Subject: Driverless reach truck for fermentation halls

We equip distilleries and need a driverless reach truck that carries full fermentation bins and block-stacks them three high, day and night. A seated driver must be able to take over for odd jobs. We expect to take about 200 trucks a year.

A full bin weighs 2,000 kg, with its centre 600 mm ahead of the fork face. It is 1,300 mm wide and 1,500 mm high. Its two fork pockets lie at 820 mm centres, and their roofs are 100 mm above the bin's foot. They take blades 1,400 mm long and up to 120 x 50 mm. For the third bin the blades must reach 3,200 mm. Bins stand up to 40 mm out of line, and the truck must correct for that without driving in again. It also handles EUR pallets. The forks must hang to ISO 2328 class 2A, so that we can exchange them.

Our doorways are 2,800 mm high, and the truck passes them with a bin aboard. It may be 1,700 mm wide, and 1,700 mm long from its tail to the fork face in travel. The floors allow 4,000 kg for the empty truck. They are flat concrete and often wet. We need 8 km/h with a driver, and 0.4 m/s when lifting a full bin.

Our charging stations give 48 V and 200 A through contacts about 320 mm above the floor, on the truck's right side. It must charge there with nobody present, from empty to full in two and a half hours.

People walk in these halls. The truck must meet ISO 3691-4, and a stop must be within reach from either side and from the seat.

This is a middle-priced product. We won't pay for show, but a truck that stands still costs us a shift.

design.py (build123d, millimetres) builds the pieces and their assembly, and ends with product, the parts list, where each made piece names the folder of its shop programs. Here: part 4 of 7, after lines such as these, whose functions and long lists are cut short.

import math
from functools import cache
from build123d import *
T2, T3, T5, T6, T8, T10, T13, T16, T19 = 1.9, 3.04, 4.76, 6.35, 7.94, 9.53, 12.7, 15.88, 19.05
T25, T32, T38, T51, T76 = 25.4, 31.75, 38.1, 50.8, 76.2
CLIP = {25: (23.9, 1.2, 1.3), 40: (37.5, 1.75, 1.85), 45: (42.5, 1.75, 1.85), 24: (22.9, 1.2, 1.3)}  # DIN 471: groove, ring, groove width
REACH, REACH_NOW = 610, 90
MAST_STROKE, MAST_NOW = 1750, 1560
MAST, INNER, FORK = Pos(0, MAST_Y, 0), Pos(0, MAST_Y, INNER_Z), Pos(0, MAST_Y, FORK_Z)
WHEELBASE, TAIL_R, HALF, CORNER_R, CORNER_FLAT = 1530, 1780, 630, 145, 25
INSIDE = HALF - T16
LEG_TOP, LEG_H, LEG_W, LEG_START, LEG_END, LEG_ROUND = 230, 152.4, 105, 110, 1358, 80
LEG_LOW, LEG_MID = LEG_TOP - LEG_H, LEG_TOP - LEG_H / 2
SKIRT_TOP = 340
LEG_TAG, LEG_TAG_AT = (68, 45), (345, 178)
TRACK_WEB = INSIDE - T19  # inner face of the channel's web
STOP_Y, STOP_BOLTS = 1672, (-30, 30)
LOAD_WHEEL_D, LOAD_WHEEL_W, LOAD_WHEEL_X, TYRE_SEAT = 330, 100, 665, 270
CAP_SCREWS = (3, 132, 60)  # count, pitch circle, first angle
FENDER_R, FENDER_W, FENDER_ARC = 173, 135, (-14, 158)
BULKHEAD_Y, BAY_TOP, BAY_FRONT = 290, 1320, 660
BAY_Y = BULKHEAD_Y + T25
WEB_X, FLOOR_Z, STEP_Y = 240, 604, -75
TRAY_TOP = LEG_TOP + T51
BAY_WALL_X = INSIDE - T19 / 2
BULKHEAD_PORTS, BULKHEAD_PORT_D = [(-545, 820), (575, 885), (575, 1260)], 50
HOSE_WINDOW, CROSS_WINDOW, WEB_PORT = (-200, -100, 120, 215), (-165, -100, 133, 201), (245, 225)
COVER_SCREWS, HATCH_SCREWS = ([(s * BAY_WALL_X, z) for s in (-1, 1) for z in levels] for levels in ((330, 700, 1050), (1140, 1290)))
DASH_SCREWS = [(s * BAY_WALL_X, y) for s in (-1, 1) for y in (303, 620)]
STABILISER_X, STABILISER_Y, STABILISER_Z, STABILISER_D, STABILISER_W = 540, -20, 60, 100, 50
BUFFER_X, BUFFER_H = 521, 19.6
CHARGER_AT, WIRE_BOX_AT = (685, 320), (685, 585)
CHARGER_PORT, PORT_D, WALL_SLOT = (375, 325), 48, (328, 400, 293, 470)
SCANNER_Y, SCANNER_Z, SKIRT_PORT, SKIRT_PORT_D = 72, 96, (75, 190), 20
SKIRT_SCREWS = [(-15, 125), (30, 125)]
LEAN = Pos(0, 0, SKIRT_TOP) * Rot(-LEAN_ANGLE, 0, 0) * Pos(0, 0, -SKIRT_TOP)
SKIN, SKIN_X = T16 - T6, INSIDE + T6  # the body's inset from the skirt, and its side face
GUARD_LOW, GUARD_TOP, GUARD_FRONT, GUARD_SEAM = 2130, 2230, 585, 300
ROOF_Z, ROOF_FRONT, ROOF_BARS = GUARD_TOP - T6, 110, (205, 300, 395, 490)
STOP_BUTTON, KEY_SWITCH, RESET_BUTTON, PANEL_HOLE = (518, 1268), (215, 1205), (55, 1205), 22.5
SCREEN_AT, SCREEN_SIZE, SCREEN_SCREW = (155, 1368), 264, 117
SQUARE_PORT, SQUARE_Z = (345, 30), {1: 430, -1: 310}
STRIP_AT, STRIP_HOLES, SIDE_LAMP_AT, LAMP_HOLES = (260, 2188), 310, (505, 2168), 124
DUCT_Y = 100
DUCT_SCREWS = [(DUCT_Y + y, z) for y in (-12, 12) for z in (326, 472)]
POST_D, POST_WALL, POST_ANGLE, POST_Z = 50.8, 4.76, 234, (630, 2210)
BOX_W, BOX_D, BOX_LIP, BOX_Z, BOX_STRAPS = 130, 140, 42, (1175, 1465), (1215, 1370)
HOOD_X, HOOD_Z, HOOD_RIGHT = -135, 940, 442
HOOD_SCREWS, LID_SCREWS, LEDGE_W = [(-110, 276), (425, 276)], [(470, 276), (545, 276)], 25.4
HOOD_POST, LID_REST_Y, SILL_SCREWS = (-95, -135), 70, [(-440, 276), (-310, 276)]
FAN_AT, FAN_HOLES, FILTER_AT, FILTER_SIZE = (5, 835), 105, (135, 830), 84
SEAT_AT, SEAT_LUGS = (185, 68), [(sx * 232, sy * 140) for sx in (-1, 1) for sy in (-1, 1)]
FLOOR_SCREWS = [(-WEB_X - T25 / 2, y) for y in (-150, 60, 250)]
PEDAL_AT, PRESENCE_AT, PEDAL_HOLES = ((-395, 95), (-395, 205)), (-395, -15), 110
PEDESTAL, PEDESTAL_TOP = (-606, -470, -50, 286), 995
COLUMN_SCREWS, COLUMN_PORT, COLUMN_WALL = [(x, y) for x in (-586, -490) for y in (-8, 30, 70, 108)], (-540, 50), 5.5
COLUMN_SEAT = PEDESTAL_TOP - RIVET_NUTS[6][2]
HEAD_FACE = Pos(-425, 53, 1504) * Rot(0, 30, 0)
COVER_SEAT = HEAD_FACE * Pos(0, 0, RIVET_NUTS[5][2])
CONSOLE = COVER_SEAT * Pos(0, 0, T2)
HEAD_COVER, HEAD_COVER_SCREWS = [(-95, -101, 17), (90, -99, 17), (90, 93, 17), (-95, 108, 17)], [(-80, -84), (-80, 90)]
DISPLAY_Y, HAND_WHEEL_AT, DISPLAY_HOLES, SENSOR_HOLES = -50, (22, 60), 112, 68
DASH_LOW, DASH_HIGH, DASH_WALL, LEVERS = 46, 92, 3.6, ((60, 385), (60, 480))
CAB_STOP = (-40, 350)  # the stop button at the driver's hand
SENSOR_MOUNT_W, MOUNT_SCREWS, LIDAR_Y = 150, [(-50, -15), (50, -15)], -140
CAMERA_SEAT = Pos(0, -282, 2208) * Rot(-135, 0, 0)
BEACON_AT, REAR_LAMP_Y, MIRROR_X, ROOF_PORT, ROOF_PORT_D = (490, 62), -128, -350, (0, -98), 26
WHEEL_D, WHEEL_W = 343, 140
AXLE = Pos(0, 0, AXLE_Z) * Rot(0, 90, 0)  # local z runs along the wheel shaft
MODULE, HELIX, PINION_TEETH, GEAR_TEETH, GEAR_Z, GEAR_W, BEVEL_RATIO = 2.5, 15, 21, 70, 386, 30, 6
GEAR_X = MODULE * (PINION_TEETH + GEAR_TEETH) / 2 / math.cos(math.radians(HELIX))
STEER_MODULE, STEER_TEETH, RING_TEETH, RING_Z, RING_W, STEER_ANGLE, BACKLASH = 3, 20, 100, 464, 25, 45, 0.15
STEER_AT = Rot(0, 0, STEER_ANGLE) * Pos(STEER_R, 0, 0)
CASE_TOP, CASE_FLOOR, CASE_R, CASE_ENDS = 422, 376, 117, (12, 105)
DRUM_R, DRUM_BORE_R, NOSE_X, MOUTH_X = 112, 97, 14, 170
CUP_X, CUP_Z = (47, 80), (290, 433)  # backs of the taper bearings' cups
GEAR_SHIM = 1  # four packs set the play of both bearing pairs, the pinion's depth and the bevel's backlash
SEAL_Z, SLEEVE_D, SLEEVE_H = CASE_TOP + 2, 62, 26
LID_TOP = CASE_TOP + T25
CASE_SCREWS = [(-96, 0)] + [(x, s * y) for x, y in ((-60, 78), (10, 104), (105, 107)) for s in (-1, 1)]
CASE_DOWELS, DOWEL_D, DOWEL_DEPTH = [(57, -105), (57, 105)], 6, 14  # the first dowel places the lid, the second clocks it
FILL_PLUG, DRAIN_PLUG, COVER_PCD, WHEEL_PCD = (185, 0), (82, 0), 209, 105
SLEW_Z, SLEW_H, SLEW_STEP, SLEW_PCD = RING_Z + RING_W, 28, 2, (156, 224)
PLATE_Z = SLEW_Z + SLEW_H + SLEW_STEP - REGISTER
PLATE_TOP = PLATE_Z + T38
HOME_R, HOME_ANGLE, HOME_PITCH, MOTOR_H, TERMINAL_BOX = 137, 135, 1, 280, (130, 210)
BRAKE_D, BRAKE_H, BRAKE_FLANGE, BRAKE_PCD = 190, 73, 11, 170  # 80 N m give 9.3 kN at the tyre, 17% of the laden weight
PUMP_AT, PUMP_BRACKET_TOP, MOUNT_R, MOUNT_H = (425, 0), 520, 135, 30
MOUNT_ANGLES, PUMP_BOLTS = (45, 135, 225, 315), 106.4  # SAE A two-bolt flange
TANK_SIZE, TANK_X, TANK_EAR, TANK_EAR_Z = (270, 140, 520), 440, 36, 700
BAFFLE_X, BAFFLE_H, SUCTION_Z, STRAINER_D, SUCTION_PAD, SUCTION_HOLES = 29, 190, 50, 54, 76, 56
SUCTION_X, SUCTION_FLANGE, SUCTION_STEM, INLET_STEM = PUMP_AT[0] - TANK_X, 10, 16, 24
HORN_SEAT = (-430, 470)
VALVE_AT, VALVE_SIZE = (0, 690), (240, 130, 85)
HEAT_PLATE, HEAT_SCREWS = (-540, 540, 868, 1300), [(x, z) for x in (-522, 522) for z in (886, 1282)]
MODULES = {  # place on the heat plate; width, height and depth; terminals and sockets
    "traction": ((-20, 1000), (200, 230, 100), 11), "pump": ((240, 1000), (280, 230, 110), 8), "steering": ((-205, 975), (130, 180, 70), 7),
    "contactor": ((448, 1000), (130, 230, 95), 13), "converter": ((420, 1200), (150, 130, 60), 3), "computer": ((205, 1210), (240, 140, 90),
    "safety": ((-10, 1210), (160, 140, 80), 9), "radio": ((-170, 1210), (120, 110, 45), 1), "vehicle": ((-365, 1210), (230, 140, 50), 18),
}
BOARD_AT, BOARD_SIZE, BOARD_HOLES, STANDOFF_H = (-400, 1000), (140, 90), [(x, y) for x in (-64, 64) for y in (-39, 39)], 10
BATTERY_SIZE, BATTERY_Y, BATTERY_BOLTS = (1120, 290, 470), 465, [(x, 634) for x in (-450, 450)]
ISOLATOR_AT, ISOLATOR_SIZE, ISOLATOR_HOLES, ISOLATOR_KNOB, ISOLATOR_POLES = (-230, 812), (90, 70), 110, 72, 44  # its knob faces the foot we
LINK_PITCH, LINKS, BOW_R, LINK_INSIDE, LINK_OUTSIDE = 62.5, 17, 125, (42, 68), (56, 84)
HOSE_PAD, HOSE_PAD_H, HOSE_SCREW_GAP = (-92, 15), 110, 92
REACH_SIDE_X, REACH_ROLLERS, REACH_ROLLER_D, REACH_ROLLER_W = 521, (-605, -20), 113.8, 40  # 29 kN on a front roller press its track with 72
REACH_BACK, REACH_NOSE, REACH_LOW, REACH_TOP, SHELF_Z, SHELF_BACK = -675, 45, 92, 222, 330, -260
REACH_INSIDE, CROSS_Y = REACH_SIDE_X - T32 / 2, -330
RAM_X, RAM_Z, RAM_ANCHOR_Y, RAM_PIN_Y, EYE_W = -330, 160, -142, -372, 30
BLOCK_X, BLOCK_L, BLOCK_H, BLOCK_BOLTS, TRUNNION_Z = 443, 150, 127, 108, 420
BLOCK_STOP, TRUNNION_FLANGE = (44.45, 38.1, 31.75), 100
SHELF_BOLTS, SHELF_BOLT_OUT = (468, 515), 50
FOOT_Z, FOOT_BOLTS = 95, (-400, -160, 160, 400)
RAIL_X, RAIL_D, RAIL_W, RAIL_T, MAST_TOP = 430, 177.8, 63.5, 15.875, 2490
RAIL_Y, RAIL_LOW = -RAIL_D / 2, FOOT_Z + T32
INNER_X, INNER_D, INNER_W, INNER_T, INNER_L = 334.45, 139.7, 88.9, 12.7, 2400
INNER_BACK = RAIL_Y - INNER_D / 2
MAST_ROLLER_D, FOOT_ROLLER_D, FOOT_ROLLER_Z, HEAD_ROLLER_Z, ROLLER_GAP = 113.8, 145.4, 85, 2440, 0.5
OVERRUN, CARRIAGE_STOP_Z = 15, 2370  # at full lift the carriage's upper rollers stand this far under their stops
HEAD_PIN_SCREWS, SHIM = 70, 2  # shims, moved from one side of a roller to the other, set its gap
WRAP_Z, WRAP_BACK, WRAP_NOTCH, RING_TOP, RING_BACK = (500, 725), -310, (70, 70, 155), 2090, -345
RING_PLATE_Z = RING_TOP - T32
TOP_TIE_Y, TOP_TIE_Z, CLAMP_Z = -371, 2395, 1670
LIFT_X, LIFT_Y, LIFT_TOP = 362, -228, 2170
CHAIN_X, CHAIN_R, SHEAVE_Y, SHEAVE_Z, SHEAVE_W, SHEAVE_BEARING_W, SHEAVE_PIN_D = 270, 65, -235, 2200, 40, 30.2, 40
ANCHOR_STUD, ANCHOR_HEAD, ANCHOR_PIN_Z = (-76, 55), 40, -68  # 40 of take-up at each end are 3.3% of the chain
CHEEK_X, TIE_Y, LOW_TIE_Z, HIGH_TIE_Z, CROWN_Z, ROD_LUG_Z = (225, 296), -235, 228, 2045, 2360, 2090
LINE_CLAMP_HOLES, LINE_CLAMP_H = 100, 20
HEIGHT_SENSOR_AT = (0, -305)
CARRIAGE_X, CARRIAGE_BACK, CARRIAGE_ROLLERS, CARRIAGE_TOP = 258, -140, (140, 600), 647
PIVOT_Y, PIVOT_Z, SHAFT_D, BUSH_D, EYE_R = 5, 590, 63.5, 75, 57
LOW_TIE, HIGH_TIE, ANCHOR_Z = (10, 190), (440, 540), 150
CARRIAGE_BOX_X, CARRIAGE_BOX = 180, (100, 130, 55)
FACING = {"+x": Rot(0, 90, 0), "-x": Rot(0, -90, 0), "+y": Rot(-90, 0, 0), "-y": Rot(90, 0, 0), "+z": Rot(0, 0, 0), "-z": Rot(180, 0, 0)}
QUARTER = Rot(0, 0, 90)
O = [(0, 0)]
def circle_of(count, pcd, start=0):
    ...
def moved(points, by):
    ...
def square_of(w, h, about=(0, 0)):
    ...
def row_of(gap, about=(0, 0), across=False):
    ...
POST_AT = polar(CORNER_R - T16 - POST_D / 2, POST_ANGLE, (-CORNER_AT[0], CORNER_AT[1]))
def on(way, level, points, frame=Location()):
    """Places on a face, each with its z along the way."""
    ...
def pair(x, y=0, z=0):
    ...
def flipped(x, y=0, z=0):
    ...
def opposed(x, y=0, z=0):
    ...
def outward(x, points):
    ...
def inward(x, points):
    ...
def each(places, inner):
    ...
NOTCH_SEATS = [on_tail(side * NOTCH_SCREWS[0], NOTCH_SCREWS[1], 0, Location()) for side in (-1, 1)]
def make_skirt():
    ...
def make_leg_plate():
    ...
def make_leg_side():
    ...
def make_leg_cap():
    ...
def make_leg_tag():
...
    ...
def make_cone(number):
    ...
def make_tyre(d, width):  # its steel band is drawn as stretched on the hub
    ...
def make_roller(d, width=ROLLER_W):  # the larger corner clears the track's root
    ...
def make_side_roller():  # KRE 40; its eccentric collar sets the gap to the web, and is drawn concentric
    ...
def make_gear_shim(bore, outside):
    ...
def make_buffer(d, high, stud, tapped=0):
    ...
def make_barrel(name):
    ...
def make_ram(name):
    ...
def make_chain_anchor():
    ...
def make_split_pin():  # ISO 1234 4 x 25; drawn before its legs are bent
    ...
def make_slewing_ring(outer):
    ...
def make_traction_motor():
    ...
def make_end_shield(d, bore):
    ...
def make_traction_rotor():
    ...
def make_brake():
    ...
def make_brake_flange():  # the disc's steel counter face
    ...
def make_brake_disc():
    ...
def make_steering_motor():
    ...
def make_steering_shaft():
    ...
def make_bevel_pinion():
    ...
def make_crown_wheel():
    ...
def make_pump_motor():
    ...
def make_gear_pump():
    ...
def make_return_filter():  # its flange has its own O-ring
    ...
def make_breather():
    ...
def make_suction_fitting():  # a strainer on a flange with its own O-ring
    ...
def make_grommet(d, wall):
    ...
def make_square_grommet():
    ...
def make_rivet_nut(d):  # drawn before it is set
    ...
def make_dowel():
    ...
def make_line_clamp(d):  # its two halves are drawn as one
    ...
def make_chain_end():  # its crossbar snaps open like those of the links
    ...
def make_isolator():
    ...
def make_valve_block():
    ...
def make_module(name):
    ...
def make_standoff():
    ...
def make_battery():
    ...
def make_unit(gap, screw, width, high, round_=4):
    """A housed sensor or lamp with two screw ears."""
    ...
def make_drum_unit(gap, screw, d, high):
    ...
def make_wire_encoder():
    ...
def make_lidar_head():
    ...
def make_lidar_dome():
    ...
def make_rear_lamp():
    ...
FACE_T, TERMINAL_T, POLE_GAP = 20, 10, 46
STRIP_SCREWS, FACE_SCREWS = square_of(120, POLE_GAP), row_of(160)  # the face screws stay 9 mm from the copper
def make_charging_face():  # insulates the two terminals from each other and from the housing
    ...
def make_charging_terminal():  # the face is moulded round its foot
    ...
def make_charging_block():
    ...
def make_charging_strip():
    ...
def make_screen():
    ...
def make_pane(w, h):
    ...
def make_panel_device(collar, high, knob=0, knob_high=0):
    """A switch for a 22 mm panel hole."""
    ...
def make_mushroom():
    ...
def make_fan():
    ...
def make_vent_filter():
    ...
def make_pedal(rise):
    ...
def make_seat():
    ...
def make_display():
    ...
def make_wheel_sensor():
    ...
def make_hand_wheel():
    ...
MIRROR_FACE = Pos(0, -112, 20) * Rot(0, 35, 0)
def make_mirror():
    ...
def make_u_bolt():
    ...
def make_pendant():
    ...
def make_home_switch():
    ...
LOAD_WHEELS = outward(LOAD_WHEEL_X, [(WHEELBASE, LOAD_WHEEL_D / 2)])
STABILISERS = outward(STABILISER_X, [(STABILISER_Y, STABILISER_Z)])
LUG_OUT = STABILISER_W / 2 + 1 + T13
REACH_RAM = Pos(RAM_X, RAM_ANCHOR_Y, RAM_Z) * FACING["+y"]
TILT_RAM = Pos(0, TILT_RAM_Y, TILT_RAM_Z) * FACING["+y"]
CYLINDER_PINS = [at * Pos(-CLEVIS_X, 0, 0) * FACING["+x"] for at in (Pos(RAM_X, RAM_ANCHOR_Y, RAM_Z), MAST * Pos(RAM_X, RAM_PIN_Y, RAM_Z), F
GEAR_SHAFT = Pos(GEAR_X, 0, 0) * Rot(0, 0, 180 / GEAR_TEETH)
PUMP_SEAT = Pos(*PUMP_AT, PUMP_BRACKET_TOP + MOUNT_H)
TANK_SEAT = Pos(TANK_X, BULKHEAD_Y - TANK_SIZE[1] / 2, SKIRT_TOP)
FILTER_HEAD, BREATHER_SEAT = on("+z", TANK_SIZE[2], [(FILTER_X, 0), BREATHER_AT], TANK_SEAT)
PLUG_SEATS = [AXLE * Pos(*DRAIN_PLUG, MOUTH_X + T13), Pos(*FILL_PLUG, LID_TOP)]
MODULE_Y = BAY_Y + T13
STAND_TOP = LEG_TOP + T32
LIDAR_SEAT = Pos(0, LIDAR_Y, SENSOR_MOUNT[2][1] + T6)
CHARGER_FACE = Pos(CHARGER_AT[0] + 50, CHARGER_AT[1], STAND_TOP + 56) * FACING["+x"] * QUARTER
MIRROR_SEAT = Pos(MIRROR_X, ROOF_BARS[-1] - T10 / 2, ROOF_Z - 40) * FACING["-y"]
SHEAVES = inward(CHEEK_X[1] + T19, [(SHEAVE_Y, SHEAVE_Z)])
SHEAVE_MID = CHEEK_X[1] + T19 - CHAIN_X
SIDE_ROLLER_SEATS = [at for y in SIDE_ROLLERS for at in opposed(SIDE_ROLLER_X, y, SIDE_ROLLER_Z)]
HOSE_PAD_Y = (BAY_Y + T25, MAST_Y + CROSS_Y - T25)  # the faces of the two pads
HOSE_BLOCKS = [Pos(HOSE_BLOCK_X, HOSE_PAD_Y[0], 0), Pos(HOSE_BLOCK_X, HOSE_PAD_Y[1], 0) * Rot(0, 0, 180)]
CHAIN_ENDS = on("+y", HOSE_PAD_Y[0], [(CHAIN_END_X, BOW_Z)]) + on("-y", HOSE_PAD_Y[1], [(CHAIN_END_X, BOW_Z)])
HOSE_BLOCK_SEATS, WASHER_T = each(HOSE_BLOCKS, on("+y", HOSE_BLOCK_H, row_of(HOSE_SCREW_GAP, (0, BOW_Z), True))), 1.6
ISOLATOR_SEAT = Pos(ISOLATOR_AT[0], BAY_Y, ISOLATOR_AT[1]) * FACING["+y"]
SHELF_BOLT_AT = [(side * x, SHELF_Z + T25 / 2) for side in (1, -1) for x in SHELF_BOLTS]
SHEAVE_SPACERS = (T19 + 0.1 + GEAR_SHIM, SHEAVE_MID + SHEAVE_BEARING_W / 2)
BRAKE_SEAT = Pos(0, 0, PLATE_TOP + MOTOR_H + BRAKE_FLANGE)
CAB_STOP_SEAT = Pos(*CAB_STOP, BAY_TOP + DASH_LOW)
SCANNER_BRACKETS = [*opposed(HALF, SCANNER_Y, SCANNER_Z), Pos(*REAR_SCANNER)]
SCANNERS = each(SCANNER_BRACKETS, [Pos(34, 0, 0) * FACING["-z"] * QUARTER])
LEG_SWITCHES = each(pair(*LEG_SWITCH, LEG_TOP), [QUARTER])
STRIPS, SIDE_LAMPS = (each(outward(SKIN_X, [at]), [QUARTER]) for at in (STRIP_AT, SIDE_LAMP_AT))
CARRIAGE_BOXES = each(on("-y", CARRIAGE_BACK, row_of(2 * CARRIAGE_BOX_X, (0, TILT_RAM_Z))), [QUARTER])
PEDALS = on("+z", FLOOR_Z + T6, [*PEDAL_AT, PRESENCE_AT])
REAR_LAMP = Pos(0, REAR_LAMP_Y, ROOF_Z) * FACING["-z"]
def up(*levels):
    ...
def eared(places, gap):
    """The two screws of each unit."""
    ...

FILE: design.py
def anchors(level):
    return row_of(2 * CHAIN_X, (0, level))


def anchor_nuts(top, t, y):
    """One nut on the plate; under it the loaded nut and its lock nut."""
    return on("+z", top, anchors(y)) + on("-z", top - t, anchors(y)) + on("-z", top - t - NUTS[16][1], anchors(y))


def anchor_pins(top, y):
    return on("-y", y - 8, row_of(2 * CHAIN_X, (0, top + ANCHOR_PIN_Z)))


if __name__ == "__main__":
    assembly = Compound(children=[
        Pos() * make_skirt(),  # Skirt-1
        *[at * make_leg_plate() for at in pair(HALF - T16 / 2)],  # Leg plate
        *[at * make_leg_side() for at in flipped(HALF, LEG_START, LEG_MID)],  # Leg side
        *[at * make_leg_cap() for at in flipped(HALF, LEG_START, LEG_TOP - T19 / 2) + flipped(HALF, LEG_START, LEG_LOW + T19 / 2)],  # Leg cap
        Pos(HALF + LEG_W, *LEG_TAG_AT) * make_leg_tag(),  # Leg tag-1
        *[at * make_reach_channel() for at in flipped(INSIDE, BAY_Y, LEG_MID)],  # Reach channel
        *[at * make_fender() for at in pair(HALF + FENDER_W / 2, WHEELBASE, LOAD_WHEEL_D / 2)],  # Fender
        *[at * make_stub_axle() for at in outward(HALF, [(WHEELBASE, LOAD_WHEEL_D / 2)])],  # Stub axle
        Pos(0, BULKHEAD_Y, 0) * make_bulkhead(),  # Bulkhead-1
        *[at * make_bay_web() for at in pair(WEB_X + T25 / 2)],  # Bay web
        *[at * make_deck() for at in flipped(0, 0, SKIRT_TOP - T76 / 2)],  # Deck
        Pos(0, BAY_Y, LEG_TOP) * make_battery_tray(),  # Battery tray-1
        Pos(0, BAY_Y, 0) * make_hose_tray(),  # Hose tray-1
        *[at * make_hose_pad() for at in [Pos(0, BAY_Y, 0), Pos(0, HOSE_PAD_Y[1], 0)]],  # Hose pad
        *[at * make_hose_saddle() for at in HOSE_BLOCKS],  # Hose saddle
        *[at * make_hose_block() for at in HOSE_BLOCKS],  # Hose block
        *[at * make_hose_cap() for at in HOSE_BLOCKS],  # Hose cap
        *[at * make_chain_end() for at in CHAIN_ENDS],  # Hose chain end
        *[at * make_screw("ISO4762", 6, 70) for at in each(CHAIN_ENDS, on("+z", LINK_OUTSIDE[0], row_of(HOSE_SCREW_GAP, across=True)))],  # Hose chain screw
        *[at * make_ring(6.4, 18, WASHER_T) for at in HOSE_BLOCK_SEATS],  # Hose block washer
        *[at * make_screw("ISO4762", 6, 70) for at in each(HOSE_BLOCK_SEATS, up(WASHER_T))],  # Hose block screw
        *[at * make_screw("ISO7380", 6, 12) for at in outward(HALF, SKIRT_SCREWS) + NOTCH_SEATS],  # Skirt screw
        *[at * make_bay_wall() for at in pair(BAY_WALL_X)],  # Bay wall
        Pos(0, 0, PLATE_Z) * make_drive_plate(),  # Drive plate-1
        STEER_AT * Pos(0, 0, PLATE_Z) * make_nip_guard(),  # Nip guard-1
        *[at * make_stabiliser_lug() for at in [Pos(s * (STABILISER_X + k * (LUG_OUT - T13 / 2)), STABILISER_Y, STABILISER_Z) for s in (1, -1) for k in (-1, 1)]],  # Stabiliser lug
        *[at * make_anchor_lug() for at in [Pos(RAM_X + k * (CLEVIS_X - T19 / 2), RAM_ANCHOR_Y, RAM_Z) for k in (-1, 1)]],  # Anchor lug
        Pos(CHARGER_AT[0], 0, LEG_TOP) * make_charger_stand(),  # Charger stand-1
        *[at * make_scanner_bracket() for at in SCANNER_BRACKETS],  # Scanner bracket
        Pos(0, STEP_Y, 0) * make_step_riser(),  # Step riser-1
        Pos(0, 0, HOOD_Z) * make_hood_ledge(),  # Hood ledge-1
        Pos(0, 0, FLOOR_Z) * make_floor_ledge(),  # Floor ledge-1
        Pos(INSIDE - LEDGE_W / 2, LID_REST_Y, HOOD_Z - T13 / 2) * FACING["-y"] * make_lid_rest(),  # Lid rest-1
        Pos(*HOOD_POST, PLATE_TOP) * make_hood_post(),  # Hood post-1
        *[at * make_screw("ISO4762", 10, 55) for at in on("-z", PLATE_Z, [HOOD_POST])],  # Post screw
        Pos(*PUMP_AT, SKIRT_TOP) * make_pump_bracket(),  # Pump bracket-1
        Pos() * make_pillar_panel(),  # Pillar panel-1
        Pos() * make_left_panel(),  # Left panel-1
        Pos() * make_rear_wall(),  # Rear wall-1
        Pos() * make_guard_band(),  # Guard band-1
        Pos(0, GUARD_FRONT, ROOF_Z) * make_guard_front(),  # Guard front-1
        Pos(0, 0, ROOF_Z) * make_roof_plate(),  # Roof plate-1
        *[at * make_roof_bar() for at in [Pos(0, y, ROOF_Z) for y in ROOF_BARS]],  # Roof bar
        LEAN * Pos(*POST_AT, POST_Z[0]) * make_post(),  # Post-1
        LINER_AT * make_pillar_liner(),  # Pillar liner-1
        *[at * make_reach_stop() for at in pair(TRACK_WEB - T19 / 2, STOP_Y, LEG_MID)],  # Reach stop
        *[at * make_screw("ISO4762", 10, 35) for at in inward(TRACK_WEB - T19, [(STOP_Y, LEG_MID + z) for z in STOP_BOLTS])],  # Stop bolt
        *[at * make_buffer(30, BUFFER_H, 18) for at in on("+y", BAY_Y, row_of(2 * BUFFER_X, (0, LEG_MID)))],  # Reach buffer
        *[at * make_load_hub() for at in LOAD_WHEELS],  # Load hub
        *[at * make_tyre(LOAD_WHEEL_D, LOAD_WHEEL_W) for at in LOAD_WHEELS],  # Load tyre
        *[at * make_hub_cap() for at in each(LOAD_WHEELS, up(90))],  # Hub cap
        *[at * make_screw("ISO7380", 6, 12) for at in each(LOAD_WHEELS, on("+z", 93, circle_of(*CAP_SCREWS)))],  # Cap screw
        *[at * make_ring(77.6, 100, 21) for at in each(LOAD_WHEELS, up(7, 65))],  # Wheel bearing outer
        *[at * make_ring(55, 77.5, 21) for at in each(LOAD_WHEELS, up(7, 65))],  # Wheel bearing inner
        *[at * make_hub_spacer() for at in each(LOAD_WHEELS, up(28))],  # Hub spacer
        *[at * make_round_nut(50, 70, 11) for at in each(LOAD_WHEELS, up(86))],  # Axle nut
        *[at * make_ring(25.1, STABILISER_D, STABILISER_W) for at in each(STABILISERS, up(-STABILISER_W / 2))],  # Stabiliser roller
        *[at * make_ring(12.2, 25, STABILISER_W + 2) for at in each(STABILISERS, up(-STABILISER_W / 2 - 1))],  # Stabiliser sleeve
        *[at * make_screw("ISO4017", 12, 90) for at in each(STABILISERS, up(LUG_OUT))],  # Stabiliser bolt
        *[at * make_nut(12) for at in each(STABILISERS, [Pos(0, 0, -LUG_OUT) * FACING["-z"]])],  # Stabiliser nut
        Pos() * make_gear_case(),  # Gear case-1
        Pos(0, 0, CASE_TOP) * make_case_lid(),  # Case lid-1
        AXLE * Pos(0, 0, MOUTH_X) * make_case_cover(),  # Case cover-1
        *[at * make_screw("ISO4762", 8, 40) for at in on("+z", LID_TOP, CASE_SCREWS)],  # Lid screw
        *[at * make_screw("ISO4762", 6, 22) for at in on("+z", MOUTH_X + T13, circle_of(8, COVER_PCD, 22.5), AXLE)],  # Case screw
        *[at * make_dowel() for at in on("+z", CASE_TOP - 10, CASE_DOWELS)],  # Case dowel
        *[at * ring_piece(12.2, 16, 1.5, 0.1) for at in PLUG_SEATS],  # Plug ring
        PLUG_SEATS[0] * Pos(0, 0, 1.5) * make_screw("ISO4017", 12, 16),  # Drain plug-1
        PLUG_SEATS[1] * Pos(0, 0, 1.5) * make_screw("ISO4017", 12, 20),  # Fill plug-1
        AXLE * make_wheel_shaft(),  # Wheel shaft-1
        AXLE * make_drive_hub(),  # Drive hub-1
        AXLE * Pos(0, 0, -WHEEL_W / 2) * make_tyre(WHEEL_D, WHEEL_W),  # Drive tyre-1
        *[at * make_screw("ISO4017", 12, 35) for at in on("-z", -28, circle_of(6, WHEEL_PCD), AXLE)],  # Wheel bolt
        *[at * make_cup(30210) for at in [AXLE * Pos(0, 0, CUP_X[0]) * FACING["-z"], AXLE * Pos(0, 0, CUP_X[1])]],  # Axle cup
        *[at * make_cone(30210) for at in [AXLE * Pos(0, 0, CUP_X[0]) * FACING["-z"], AXLE * Pos(0, 0, CUP_X[1])]],  # Axle cone
        AXLE * Pos(0, 0, NOSE_X) * make_ring(62, 90, 10),  # Axle seal-1
        AXLE * Pos(0, 0, CONE_X[0] + 20) * make_cone_spacer(),  # Cone spacer-1
        *[at * make_gear_shim(50, 62) for at in each([AXLE], up(CONE_X[1] - 20 - GEAR_SHIM, CONE_X[1]))],  # Axle shim
        Pos(GEAR_X, 0, CUP_Z[0] + 19) * make_gear_shim(40, 50),  # Pinion shim-1
        Pos(GEAR_X, 0, CUP_Z[1]) * make_gear_shim(45, 55),  # Cup shim-1
        AXLE * make_crown_wheel(),  # Crown wheel-1
        GEAR_SHAFT * make_bevel_pinion(),  # Bevel pinion-1
        AXLE * Pos(0, 0, CROWN_END) * make_round_nut(45, 65, 10),  # Crown nut-1
        Pos(GEAR_X, 0, CUP_Z[0]) * make_cup(32008),  # Lower cup-1
        Pos(GEAR_X, 0, CUP_Z[0]) * make_cone(32008),  # Lower cone-1
        Pos(GEAR_X, 0, CUP_Z[1]) * FACING["-z"] * make_cup(32006),  # Upper cup-1
        Pos(GEAR_X, 0, CUP_Z[1]) * FACING["-z"] * make_cone(32006),  # Upper cone-1
        GEAR_SHAFT * Pos(0, 0, GEAR_Z) * make_helical_wheel(),  # Helical wheel-1
        Pos(0, 0, GEAR_Z) * make_motor_pinion(),  # Motor pinion-1
        Pos(0, 0, RING_Z) * make_ring_gear(),  # Ring gear-1
        STEER_AT * Pos(0, 0, RING_Z) * make_steering_pinion(),  # Steering pinion-1
        Pos(*HOME_SWITCH, RING_Z + RING_W) * make_screw("ISO4762", 6, 12),  # Home target-1
        *[at * make_circlip(24) for at in [Pos(0, 0, GEAR_Z - CLIP[24][1]), STEER_AT * Pos(0, 0, RING_Z - CLIP[24][1])]],  # Pinion clip
        Pos(0, 0, SLEW_Z) * make_slewing_ring(True),  # Slewing outer ring-1
        Pos(0, 0, SLEW_Z) * make_slewing_ring(False),  # Slewing inner ring-1
        *[at * make_screw("ISO4762", 10, 70) for at in on("+z", SLEW_Z + SLEW_H - 11, circle_of(8, SLEW_PCD[0], 22.5))],  # Slewing bolt
        Pos(0, 0, PLATE_TOP) * make_traction_motor(),  # Traction motor-1
        Pos(0, 0, PLATE_TOP + MOTOR_H - 60) * make_end_shield(200, 42.2),  # Traction shield-1
        Pos(0, 0, PLATE_TOP) * make_traction_rotor(),  # Traction rotor-1
        *[at * make_screw("ISO4762", 10, 60) for at in on("+z", PLATE_TOP, RING_BOLTS)],  # Ring bolt
        *[at * make_screw("ISO4762", 10, 70) for at in on("+z", PLATE_TOP + 15, MOTOR_BOLTS)],  # Motor bolt
        Pos(0, 0, SEAL_Z) * make_ring(SLEEVE_D, 90, 10),  # Input seal-1
        Pos(0, 0, GEAR_Z + GEAR_W) * make_seal_sleeve(),  # Seal sleeve-1
        BRAKE_SEAT * make_brake(),  # Brake-1
        BRAKE_SEAT * Pos(0, 0, -BRAKE_FLANGE) * make_brake_flange(),  # Brake flange-1
        BRAKE_SEAT * make_brake_disc(),  # Brake disc-1
        *[at * make_screw("ISO4762", 8, 100) for at in on("+z", BRAKE_H, circle_of(3, BRAKE_PCD), BRAKE_SEAT)],  # Brake screw
        STEER_AT * Pos(0, 0, PLATE_TOP) * make_steering_motor(),  # Steering motor-1
        STEER_AT * Pos(0, 0, PLATE_TOP) * make_steering_shaft(),  # Steering shaft-1
        *[at * make_screw("ISO4762", 8, 30) for at in on("+z", PLATE_TOP + 12, steer_screws())],  # Steering screw
        Pos(*HOME_SWITCH, PLATE_TOP) * make_home_switch(),  # Home switch-1
        *[at * make_buffer(40, MOUNT_H, 10, 12) for at in on("+z", PUMP_BRACKET_TOP, moved(MOUNTS, PUMP_AT))],  # Pump mount
        PUMP_SEAT * make_pump_motor(),  # Pump motor-1
        PUMP_SEAT * Pos(0, 0, 300) * make_end_shield(230, 0),  # Pump shield-1
        PUMP_SEAT * make_gear_pump(),  # Gear pump-1
        *[at * make_screw("ISO4762", 10, 30) for at in on("-z", -14, row_of(PUMP_BOLTS), PUMP_SEAT)],  # Pump bolt
        *[at * make_screw("ISO4762", 8, 20) for at in on("+z", 12, MOUNTS, PUMP_SEAT)],  # Mount screw
        TANK_SEAT * make_oil_tank(),  # Oil tank-1
        TANK_SEAT * make_tank_floor(),  # Tank floor-1
        TANK_SEAT * Pos(0, 0, TANK_ROOF) * make_tank_top(),  # Tank top-1
        TANK_SEAT * Pos(0, TANK_BACK, 0) * make_tank_back(),  # Tank back-1
        TANK_SEAT * Pos(BAFFLE_X, 0, 0) * make_tank_baffle(),  # Tank baffle-1
        TANK_SEAT * Pos(0, TANK_FRONT + T3, 0) * make_suction_pad(),  # Suction pad-1
        FILTER_HEAD * make_return_filter(),  # Return filter-1
        *[at * make_screw("ISO4762", 6, 16) for at in on("+z", TANK_SIZE[2] + 8, FILTER_SCREWS, TANK_SEAT)],  # Filter screw
        BREATHER_SEAT * make_breather(),  # Breather-1
        *[at * make_suction_fitting() for at in on("-y", TANK_FRONT, [SUCTION_AT], TANK_SEAT)],  # Suction fitting
        *[at * make_screw("ISO4762", 6, 25) for at in on("-y", TANK_FRONT - SUCTION_FLANGE, SUCTION_SCREWS, TANK_SEAT)],  # Suction screw
        *[at * make_screw("ISO4762", 6, 16) for at in on("-y", BULKHEAD_Y - T3, TANK_SCREWS)],  # Tank screw
        *[at * make_valve_block() for at in on("-y", BULKHEAD_Y, [VALVE_AT])],  # Valve block
        *[at * make_screw("ISO4762", 6, 20) for at in on("-y", BULKHEAD_Y - 6, VALVE_SCREWS)],  # Valve screw
        *[at * make_drum_unit(110, 6, 92, 45) for at in on("-y", BULKHEAD_Y, [HORN_SEAT])],  # Horn
        *[at * make_screw("ISO4762", 6, 16) for at in on("-y", BULKHEAD_Y - 4, row_of(110, HORN_SEAT))],  # Horn screw
        Pos(0, BAY_Y, 0) * make_heat_plate(),  # Heat plate-1
        *[at * make_screw("ISO4762", 8, 30) for at in on("+y", MODULE_Y, HEAT_SCREWS)],  # Heat plate screw
        *[at * make_module("traction") for at in on("+y", MODULE_Y, [MODULES["traction"][0]])],  # Traction inverter
        *[at * make_module("pump") for at in on("+y", MODULE_Y, [MODULES["pump"][0]])],  # Pump inverter
        *[at * make_module("steering") for at in on("+y", MODULE_Y, [MODULES["steering"][0]])],  # Steering inverter
        *[at * make_module("contactor") for at in on("+y", MODULE_Y, [MODULES["contactor"][0]])],  # Line contactor
        *[at * make_module("converter") for at in on("+y", MODULE_Y, [MODULES["converter"][0]])],  # Converter
        *[at * make_module("computer") for at in on("+y", MODULE_Y, [MODULES["computer"][0]])],  # Computer
        *[at * make_module("safety") for at in on("+y", MODULE_Y, [MODULES["safety"][0]])],  # Safety controller
        *[at * make_module("radio") for at in on("+y", MODULE_Y, [MODULES["radio"][0]])],  # Radio
        *[at * make_module("vehicle") for at in on("+y", MODULE_Y, [MODULES["vehicle"][0]])],  # Vehicle controller
        *[at * make_screw("ISO4762", 6, 16) for at in on("+y", MODULE_Y + 6, [p for name in MODULES for p in module_holes(name)])],  # Module screw
        *[at * make_standoff() for at in on("+y", MODULE_Y, moved(BOARD_HOLES, BOARD_AT))],  # Standoff
        *[at * make_relay_board() for at in on("+y", MODULE_Y + STANDOFF_H, [BOARD_AT])],  # Relay board
        *[at * make_screw("ISO4762", 3, 6) for at in on("+y", MODULE_Y + STANDOFF_H + 1.6, moved(BOARD_HOLES, BOARD_AT))],  # Board screw
        Pos(0, BATTERY_Y, TRAY_TOP) * make_battery(),  # Battery-1
        *[at * make_screw("ISO4017", 12, 30) for at in on("+z", TRAY_TOP + 10, BATTERY_BOLTS)],  # Battery bolt
        ISOLATOR_SEAT * make_isolator(),  # Isolator-1
        *[at * make_screw("ISO4762", 6, 16) for at in eared([ISOLATOR_SEAT], ISOLATOR_HOLES)],  # Isolator screw
        Pos(0, BAY_FRONT, 0) * make_front_cover(),  # Front cover-1
        Pos(0, BAY_FRONT, 0) * make_front_hatch(),  # Front hatch-1
        Pos(0, BAY_FRONT, 0) * make_hatch_lip(),  # Hatch lip-1
        *[at * make_screw("ISO7380", 8, 16) for at in on("+y", BAY_FRONT + T3, COVER_SCREWS + HATCH_SCREWS)],  # Cover screw
        Pos(0, DASH_Y, BAY_TOP) * make_dashboard(),  # Dashboard-1
        *[at * make_screw("ISO7380", 5, 12) for at in on("+z", BAY_TOP + DASH_WALL, DASH_SCREWS)],  # Dash screw
        *[at * make_panel_device(44, 14, 30, 58) for at in on("+z", BAY_TOP + DASH_LOW, LEVERS)],  # Lever
        *[at * make_round_nut(22, 28, 3.5) for at in on("-z", BAY_TOP + DASH_LOW - DASH_WALL, [*LEVERS, CAB_STOP])],  # Lever nut
        *[at * make_panel_device(48, 8) for at in [*outward(SKIN_X, [STOP_BUTTON]), CAB_STOP_SEAT]],  # Stop button
        *[at * make_mushroom() for at in each([*outward(SKIN_X, [STOP_BUTTON]), CAB_STOP_SEAT], up(8))],  # Stop mushroom
        *[at * make_grommet(PORT_D, T6) for at in on("+x", SKIN_X, [CHARGER_PORT])],  # Panel grommet
        *[at * make_square_grommet() for at in on("-x", -SKIN_X, [(SQUARE_PORT[0], SQUARE_Z[-1])])],  # Square grommet
        *[at * make_grommet(BULKHEAD_PORT_D, T25) for at in on("+y", BAY_Y, BULKHEAD_PORTS) + on("+x", -WEB_X, [WEB_PORT])],  # Bulkhead grommet
        *[at * make_grommet(SKIRT_PORT_D, T16) for at in outward(HALF, [SKIRT_PORT])],  # Skirt grommet
        Pos(*ROOF_PORT, GUARD_TOP) * make_grommet(ROOF_PORT_D, T6),  # Roof grommet-1
        *[at * make_panel_device(32, 8, 16, 20) for at in on("+x", SKIN_X, [KEY_SWITCH])],  # Key switch
        *[at * make_panel_device(36, 10) for at in on("+x", SKIN_X, [RESET_BUTTON])],  # Reset button
        *[at * make_round_nut(22, 28, 3.5) for at in inward(INSIDE, [STOP_BUTTON]) + on("-x", INSIDE, [KEY_SWITCH, RESET_BUTTON])],  # Panel nut
        *[at * make_screen() for at in on("+x", SKIN_X, [SCREEN_AT])],  # Screen
        *[at * make_pane(160, 220) for at in on("+x", SKIN_X + 12, [SCREEN_AT])],  # Screen glass
        *[at * make_screw("ISO7380", 5, 20) for at in on("+x", SKIN_X + 14, SCREEN_SCREWS)],  # Screen screw
        Pos(-SKIN_X, DUCT_Y, 0) * make_cable_duct(),  # Cable duct-1
        *[at * make_screw("ISO7380", 5, 12) for at in on("-x", -SKIN_X - T6, DUCT_SCREWS)],  # Duct screw
        Pos() * make_hood_wall(),  # Hood wall-1
        Pos(HOOD_X + 1, 0, 0) * make_hood_side(),  # Hood side-1
        Pos(0, 0, HOOD_Z) * make_hood_top(),  # Hood top-1
        *[at * make_screw("ISO7380", 8, 20) for at in on("+z", HOOD_Z + T10, [*HOOD_SCREWS, HOOD_POST])],  # Hood screw
        FAN_SEAT * Pos(0, 0, -1.03) * make_fan(),  # Fan-1
        *[at * make_screw("ISO7380", 4, 12) for at in on("+z", T3 - 0.55, square_of(FAN_HOLES, FAN_HOLES), FAN_SEAT)],  # Fan screw
        FILTER_SEAT * make_vent_filter(),  # Vent filter-1
        Pos(0, 0, HOOD_Z) * make_bay_lid(),  # Bay lid-1
        *[at * make_screw("ISO7380", 8, 16) for at in on("+z", HOOD_Z + T5, LID_SCREWS)],  # Bay lid screw
        Pos(*SEAT_AT, HOOD_Z + T10) * make_seat(),  # Seat-1
        *[at * make_screw("ISO4017", 8, 16) for at in on("+z", HOOD_Z + T10 + 5, moved(SEAT_LUGS, SEAT_AT))],  # Seat bolt
        Pos(0, 0, FLOOR_Z) * make_floor_plate(),  # Floor plate-1

        Pos(0, 0, FLOOR_Z + T6) * make_pedestal(),  # Pedestal-1
        Pos(0, 0, COLUMN_SEAT) * make_pedestal_top(),  # Pedestal top-1
        *[at * make_screw("ISO7380", 8, 20) for at in on("+z", FLOOR_Z + T6, FLOOR_SCREWS + SILL_SCREWS)],  # Floor screw
        *[at * make_pedal(135) for at in PEDALS[:2]],  # Pedal
        PEDALS[2] * make_pedal(48),  # Presence pedal-1
        *[at * make_screw("ISO4762", 5, 10) for at in eared(PEDALS, PEDAL_HOLES)],  # Pedal screw
        Pos() * make_steering_column(),  # Steering column-1
        *[at * make_rivet_nut(6) for at in on("-z", PEDESTAL_TOP, COLUMN_SCREWS)],  # Column nut
        *[at * make_rivet_nut(5) for at in on("+z", 0, CONSOLE_SCREWS + HEAD_COVER_SCREWS, HEAD_FACE)],  # Console nut
        *[at * make_screw("ISO4762", 6, 25) for at in on("-z", COLUMN_SEAT - T6, COLUMN_SCREWS)],  # Column screw
        COVER_SEAT * make_head_cover(),  # Head cover-1
        *[at * make_screw("ISO7380", 5, 20) for at in on("+z", 0, HEAD_COVER_SCREWS, CONSOLE)],  # Head cover screw
        CONSOLE * Pos(0, DISPLAY_Y, 0) * make_display(),  # Display-1
        CONSOLE * Pos(0, DISPLAY_Y, 12) * make_pane(60, 76),  # Display glass-1
        CONSOLE * Pos(*HAND_WHEEL_AT) * make_wheel_sensor(),  # Wheel sensor-1
        CONSOLE * Pos(*HAND_WHEEL_AT) * make_hand_wheel(),  # Hand wheel-1
        *[at * make_screw("ISO7380", 5, 25) for at in on("+z", 4, CONSOLE_SCREWS, CONSOLE)],  # Console screw
        BOX_AT * make_pendant_box(),  # Pendant box-1
        *[at * make_box_end() for at in each([BOX_AT], up(0, BOX_Z[1] - BOX_Z[0] - T2))],  # Box end
        BOX_AT * Pos(BOX_W, 0, 0) * make_box_lip(),  # Box lip-1
        *[at * make_u_bolt() for at in [LEAN * Pos(*POST_AT, z) for z in BOX_STRAPS]],  # U bolt
        *[at * make_nut(6) for at in on("-y", -T2, BOX_STRAP_HOLES, BOX_AT)],  # U bolt nut
        BOX_AT * Pos(66, -76, T2) * make_pendant(),  # Pendant-1
        Pos() * make_sensor_mount(),  # Sensor mount-1
        *[at * make_mount_cheek() for at in pair((SENSOR_MOUNT_W - T5) / 2)],  # Mount cheek
        *[at * make_screw("ISO4762", 6, 14) for at in on("+z", GUARD_TOP + T6, MOUNT_SCREWS)],  # Sensor mount screw
        LIDAR_SEAT * make_drum_unit(116, 5, 102, 28),  # Lidar base-1
        LIDAR_SEAT * Pos(0, 0, 28) * make_lidar_head(),  # Lidar-1
        LIDAR_SEAT * Pos(0, 0, 70) * make_lidar_dome(),  # Lidar dome-1
        CAMERA_SEAT * make_unit(128, 5, 130, 48),  # Depth camera-1
        *[at * make_screw("ISO4762", 5, 10) for at in eared([LIDAR_SEAT], 116) + eared([CAMERA_SEAT], 128)],  # Roof sensor screw
        Pos(*BEACON_AT, GUARD_TOP) * make_drum_unit(104, 5, 88, 42),  # Beacon-1
        *[at * make_unit(STRIP_HOLES, 5, 24, 18) for at in STRIPS],  # Light strip
        *[at * make_unit(LAMP_HOLES, 5, 46, 48, 10) for at in SIDE_LAMPS],  # Side lamp
        REAR_LAMP * make_rear_lamp(),  # Rear lamp-1
        *[at * make_screw("ISO4762", 5, 10) for at in eared(STRIPS, STRIP_HOLES) + eared([*SIDE_LAMPS, REAR_LAMP], LAMP_HOLES) + eared([Pos(*BEACON_AT, GUARD_TOP)], 104)],  # Lamp screw
        MIRROR_SEAT * make_mirror(),  # Mirror-1
        MIRROR_SEAT * MIRROR_FACE * Pos(0, 0, 10) * make_pane(172, 80),  # Mirror glass-1
        *[at * make_screw("ISO4762", 6, 12) for at in eared([MIRROR_SEAT], 40)],  # Mirror screw
        *[at * make_unit(58, 5, 50, 62, 12) for at in SCANNERS],  # Low scanner
        *[at * make_unit(56, 5, 44, 30) for at in LEG_SWITCHES],  # Reach switch
        *[at * make_screw("ISO4762", 5, 12) for at in eared(SCANNERS, 58) + eared(LEG_SWITCHES, 56)],  # Switch screw
        Pos(*CHARGER_AT, STAND_TOP) * QUARTER * make_charging_block(),  # Charging block-1
        CHARGER_FACE * make_charging_face(),  # Charging face-1
        *[at * make_screw("ISO10642", 4, 30) for at in on("+z", FACE_T, FACE_SCREWS, CHARGER_FACE)],  # Face screw
        *[at * make_charging_terminal() for at in on("+z", FACE_T, row_of(POLE_GAP, across=True), CHARGER_FACE)],  # Charging terminal
        *[at * make_charging_strip() for at in on("+z", FACE_T, row_of(POLE_GAP, across=True), CHARGER_FACE)],  # Charging strip
        *[at * make_screw("ISO10642", 4, 12) for at in on("+z", FACE_T + 3, STRIP_SCREWS, CHARGER_FACE)],  # Strip screw
        Pos(*WIRE_BOX_AT, STAND_TOP) * QUARTER * make_wire_encoder(),  # Reach encoder-1
        *[at * make_screw("ISO4762", 6, 16) for at in eared([Pos(*CHARGER_AT, STAND_TOP) * QUARTER], 196) + eared([Pos(*WIRE_BOX_AT, STAND_TOP) * QUARTER], 96)],  # Stand screw
        REACH_RAM * make_barrel("reach"),  # Reach barrel-1
        REACH_RAM * Pos(0, 0, REACH_NOW) * make_ram("reach"),  # Reach ram-1
        *[at * make_cylinder_pin() for at in CYLINDER_PINS],  # Cylinder pin
        *[at * make_circlip(25) for at in each(CYLINDER_PINS, up(CLEVIS_GRIP))],  # Pin clip
        *[MAST * at * make_reach_side() for at in pair(REACH_SIDE_X)],  # Reach side
        *[MAST * at * make_reach_stub() for at in outward(REACH_SIDE_X + T32 / 2, [(y, LEG_MID) for y in REACH_ROLLERS])],  # Reach stub
        *[MAST * at * make_roller(REACH_ROLLER_D, REACH_ROLLER_W) for at in outward(REACH_ROLLER_X, [(y, LEG_MID) for y in REACH_ROLLERS])],  # Reach roller
        *[MAST * at * make_ring(45.1, 55, SHIM) for at in outward(REACH_ROLLER_X - SHIM, [(y, LEG_MID) for y in REACH_ROLLERS]) + outward(REACH_ROLLER_X + REACH_SEAT, [(y, LEG_MID) for y in REACH_ROLLERS])],  # Reach shim
        *[MAST * at * make_circlip(45) for at in outward(REACH_ROLLER_X + REACH_SEAT + SHIM, [(y, LEG_MID) for y in REACH_ROLLERS])],  # Reach roller clip
        *[MAST * at * make_side_lug() for at in SIDE_ROLLER_SEATS],  # Side lug
        *[MAST * at * make_side_roller() for at in SIDE_ROLLER_SEATS],  # Side roller
        *[MAST * at * make_nut(18) for at in each(SIDE_ROLLER_SEATS, on("-z", -T19, O))],  # Side roller nut
        MAST * Pos(0, CROSS_Y, 0) * make_cross_plate(),  # Cross plate-1
        MAST * Pos(0, 0, REACH_LOW) * make_reach_floor(),  # Reach floor-1
        *[MAST * at * make_rod_lug() for at in [Pos(RAM_X + k * (CLEVIS_X - T19 / 2), RAM_PIN_Y, RAM_Z) for k in (-1, 1)]],  # Rod lug
        *[MAST * at * make_mast_shelf() for at in flipped(0, 0, SHELF_Z + T25 / 2)],  # Mast shelf
        *[MAST * at * make_screw("ISO4017", 12, 70) for at in on("-y", SHELF_BACK - SHELF_BOLT_OUT, SHELF_BOLT_AT)],  # Shelf bolt
        *[MAST * at * make_nut(12) for at in on("-y", SHELF_BACK, SHELF_BOLT_AT)],  # Shelf nut
        *[MAST * at * make_block_stop() for at in pair(BLOCK_X + T51 / 2, RAIL_Y + (BLOCK_L + BLOCK_STOP[1]) / 2, SHELF_Z + T25 + BLOCK_STOP[2] / 2)],  # Block stop
        *[MAST * at * make_block_guard() for at in pair(BLOCK_X + T51 + T8, 0, SHELF_Z + T25)],  # Block guard
        *[MAST * at * make_mast_block() for at in pair(BLOCK_X + T51 / 2, RAIL_Y, SHELF_Z + T25)],  # Mast block
        *[MAST * at * make_block_bush() for at in outward(BLOCK_X + 0.4, [(RAIL_Y, TRUNNION_Z)])],  # Block bush
        *[MAST * at * make_screw("ISO4762", 16, 150) for at in on("+z", SHELF_Z + T25 + BLOCK_H, [(s * (BLOCK_X + T51 / 2), y) for s in (1, -1) for _, y in BLOCK_SCREWS])],  # Block bolt
        *[MAST * at * make_screw("ISO4017", 16, 60) for at in on("-y", CROSS_Y, [(x, FOOT_Z + T32 / 2) for x in FOOT_BOLTS])],  # Foot bolt
        *[MAST * at * make_outer_rail() for at in opposed(RAIL_X, RAIL_Y)],  # Outer rail
        MAST * Pos(0, 0, FOOT_Z) * make_mast_foot(),  # Mast foot-1
        *[MAST * at * make_trunnion() for at in outward(RAIL_X, [(RAIL_Y, TRUNNION_Z)])],  # Trunnion
        MAST * Pos(0, 0, WRAP_Z[0]) * make_wrap_band(),  # Wrap band-1
        MAST * Pos(0, 0, RING_PLATE_Z) * make_ring_plate(),  # Ring plate-1
        *[MAST * at * make_head_plate() for at in pair(RAIL_X + T19 / 2, 0, RING_PLATE_Z)],  # Head plate
        MAST * Pos(0, TOP_TIE_Y, TOP_TIE_Z) * Rot(0, 0, 90) * FACING["-y"] * make_top_tie(),  # Top tie-1
        *[MAST * at * make_cylinder_clamp() for at in [Pos(-RAIL_X, -RAIL_D, CLAMP_Z), Pos(RAIL_X, -RAIL_D, CLAMP_Z) * Rot(0, 180, 0)]],  # Cylinder clamp
        *[MAST * at * make_head_pin() for at in outward(RAIL_X, [(RAIL_Y, HEAD_ROLLER_Z)])],  # Head pin
        *[MAST * at * make_screw("ISO4762", 10, 25) for at in outward(RAIL_X + 10, row_of(HEAD_PIN_SCREWS, (RAIL_Y, HEAD_ROLLER_Z)))],  # Head pin screw
        *[MAST * at * make_roller(MAST_ROLLER_D) for at in inward(HEAD_ROLLER_X, [(RAIL_Y, HEAD_ROLLER_Z)])],  # Head roller
        *[MAST * at * make_ring(45.1, 55, SHIM) for at in outward(HEAD_ROLLER_X, [(RAIL_Y, HEAD_ROLLER_Z)])],  # Head shim
        *[MAST * at * make_barrel("lift") for at in pair(LIFT_X, LIFT_Y, RAIL_LOW)],  # Lift barrel
        *[MAST * at * make_ram("lift") for at in pair(LIFT_X, LIFT_Y, RAIL_LOW + MAST_NOW)],  # Lift ram
        *[MAST * at * make_screw("ISO4017", 12, 50) for at in on("-z", FOOT_Z, row_of(2 * LIFT_X, (0, LIFT_Y)))],  # Barrel bolt
        *[MAST * at * make_chain_anchor() for at in on("+z", RING_TOP, anchors(CHAIN_REAR))],  # Rear anchor
        *[MAST * at * make_nut(16) for at in anchor_nuts(RING_TOP, T32, CHAIN_REAR)],  # Rear anchor nut
        *[MAST * at * make_split_pin() for at in anchor_pins(RING_TOP, CHAIN_REAR)],  # Rear anchor pin
        MAST * Pos(*HEIGHT_SENSOR_AT, RING_TOP) * make_wire_encoder(),  # Height encoder-1
        *[MAST * at * make_screw("ISO4762", 6, 16) for at in eared([Pos(*HEIGHT_SENSOR_AT, RING_TOP)], 96)],  # Encoder screw
        MAST * Pos(*LINE_CLAMPS[0], RING_TOP) * make_line_clamp(13),  # Hose clamp-1
        MAST * Pos(*LINE_CLAMPS[1], RING_TOP) * make_line_clamp(8),  # Cable clamp-1
        *[MAST * at * make_screw("ISO4762", 6, 30) for at in on("+z", RING_TOP + LINE_CLAMP_H, [p for at in LINE_CLAMPS for p in row_of(LINE_CLAMP_HOLES, at)])],  # Clamp screw
        *[INNER * at * make_inner_channel() for at in opposed(INNER_X, RAIL_Y) + opposed(-INNER_X, RAIL_Y)],  # Inner channel
        *[INNER * at * make_carriage_stop() for at in pair(INNER_X - INNER_T - T19 / 2, RAIL_Y, CARRIAGE_STOP_Z)],  # Carriage stop
        *[INNER * at * make_screw("ISO4762", 10, 30) for at in inward(INNER_X - INNER_T - T19, moved(CARRIAGE_STOP_BOLTS, (RAIL_Y, 0)))],  # Carriage stop bolt
        *[INNER * at * make_foot_stub() for at in outward(INNER_X + INNER_T, [(RAIL_Y, FOOT_ROLLER_Z)])],  # Foot stub
        *[INNER * at * make_roller(FOOT_ROLLER_D) for at in outward(FOOT_ROLLER_X, [(RAIL_Y, FOOT_ROLLER_Z)])],  # Foot roller
        *[INNER * at * make_ring(45.1, 55, SHIM) for at in outward(FOOT_ROLLER_X - SHIM, [(RAIL_Y, FOOT_ROLLER_Z)]) + outward(FOOT_ROLLER_X + ROLLER_SEAT, [(RAIL_Y, FOOT_ROLLER_Z)])],  # Foot shim
        *[INNER * at * make_circlip(45) for at in outward(FOOT_ROLLER_X + ROLLER_SEAT + SHIM, [(RAIL_Y, FOOT_ROLLER_Z)])],  # Foot roller clip
        *[INNER * at * make_tie_bracket() for at in flipped(CHEEK_X[1], INNER_BACK, LOW_TIE_Z)],  # Tie bracket
        *[INNER * at * make_inner_tie() for at in [Pos(0, TIE_Y, z) * Rot(0, 0, 90) * FACING["-y"] for z in (LOW_TIE_Z, HIGH_TIE_Z)]],  # Inner tie
        *[INNER * at * make_outer_cheek() for at in pair(CHEEK_X[1] + T19 / 2, SHEAVE_Y, SHEAVE_Z)],  # Outer cheek
        *[INNER * at * make_inner_cheek() for at in pair(CHEEK_X[0] + T19 / 2, SHEAVE_Y, SHEAVE_Z)],  # Inner cheek
        INNER * Pos(0, SHEAVE_Y - 2, CROWN_Z + T19 / 2) * Rot(0, 0, 90) * FACING["-y"] * make_crown_tie(),  # Crown tie-1
        *[INNER * at * make_lift_lug() for at in opposed(LIFT_X, LIFT_Y, ROD_LUG_Z)],  # Lift lug
        *[INNER * at * make_screw("ISO4017", 16, 55) for at in on("+z", ROD_LUG_Z + T32, row_of(2 * LIFT_X, (0, LIFT_Y)))],  # Ram bolt
        *[INNER * at * make_sheave_pin() for at in SHEAVES],  # Sheave pin
        *[INNER * at * make_circlip(40) for at in each(SHEAVES, up(SHEAVE_GRIP))],  # Sheave pin clip
        *[INNER * at * make_sheave() for at in each(SHEAVES, up(SHEAVE_MID))],  # Sheave
        *[INNER * at * make_ring(60.1, 80, SHEAVE_BEARING_W) for at in each(SHEAVES, up(SHEAVE_MID - SHEAVE_BEARING_W / 2))],  # Sheave bearing outer
        *[INNER * at * make_ring(40, 60, SHEAVE_BEARING_W) for at in each(SHEAVES, up(SHEAVE_MID - SHEAVE_BEARING_W / 2))],  # Sheave bearing inner
        *[INNER * at * make_sheave_spacer() for at in each(SHEAVES, up(*SHEAVE_SPACERS))],  # Sheave spacer
        *[INNER * at * make_gear_shim(40, 50) for at in each(SHEAVES, up(SHEAVE_SPACERS[0] - GEAR_SHIM, SHEAVE_SPACERS[1] + SHEAVE_SPACER_L))],  # Sheave shim
        INNER * SHEAVES[1] * Pos(0, 0, CHEEK_X[1] + T19 - PULLEY_X) * make_hose_pulley(),  # Hose pulley-1
        INNER * SHEAVES[0] * Pos(0, 0, CHEEK_X[1] + T19 - PULLEY_X) * make_hose_pulley(),  # Cable pulley-1
        *[FORK * at * make_carriage_side() for at in pair(CARRIAGE_X + T25 / 2)],  # Carriage side
        *[FORK * at * make_carriage_stub() for at in outward(CARRIAGE_X + T25, [(RAIL_Y, z) for z in CARRIAGE_ROLLERS])],  # Carriage stub
        *[FORK * at * make_roller(MAST_ROLLER_D) for at in outward(CARRIAGE_ROLLER_X, [(RAIL_Y, z) for z in CARRIAGE_ROLLERS])],  # Carriage roller
        *[FORK * at * make_ring(45.1, 55, SHIM) for at in outward(CARRIAGE_ROLLER_X - SHIM, [(RAIL_Y, z) for z in CARRIAGE_ROLLERS]) + outward(CARRIAGE_ROLLER_X + ROLLER_SEAT, [(RAIL_Y, z) for z in CARRIAGE_ROLLERS])],  # Carriage shim
        *[FORK * at * make_circlip(45) for at in outward(CARRIAGE_ROLLER_X + ROLLER_SEAT + SHIM, [(RAIL_Y, z) for z in CARRIAGE_ROLLERS])],  # Carriage roller clip
        FORK * Pos(0, CARRIAGE_BACK, 0) * make_low_tie(),  # Low tie-1
        FORK * Pos(0, CARRIAGE_BACK + T25 / 2, sum(HIGH_TIE) / 2) * Rot(0, 0, 90) * FACING["-y"] * make_high_tie(),  # High tie-1
        *[FORK * at * make_chain_lug() for at in flipped(CHAIN_X, CHAIN_FRONT, ANCHOR_Z + T25 / 2)],  # Chain lug
        *[FORK * at * make_chain_anchor() for at in on("+z", ANCHOR_Z + T25, anchors(CHAIN_FRONT))],  # Front anchor
        *[FORK * at * make_nut(16) for at in anchor_nuts(ANCHOR_Z + T25, T25, CHAIN_FRONT)],  # Front anchor nut
        *[FORK * at * make_split_pin() for at in anchor_pins(ANCHOR_Z + T25, CHAIN_FRONT)],  # Front anchor pin
        *[FORK * at * make_pivot_bush() for at in outward(CARRIAGE_X, [(PIVOT_Y, PIVOT_Z)])],  # Pivot bush
        FORK * CARRIAGE_BOXES[0] * make_unit(CARRIAGE_BOX[1] - 16, 6, CARRIAGE_BOX[0], CARRIAGE_BOX[2]),  # Carriage valve-1
        FORK * CARRIAGE_BOXES[1] * make_unit(CARRIAGE_BOX[1] - 16, 6, CARRIAGE_BOX[0], CARRIAGE_BOX[2]),  # Junction box-1
        *[FORK * at * make_screw("ISO4762", 6, 16) for at in eared(CARRIAGE_BOXES, CARRIAGE_BOX[1] - 16)],  # Box screw
        FORK * TILT_RAM * make_barrel("tilt"),  # Tilt barrel-1
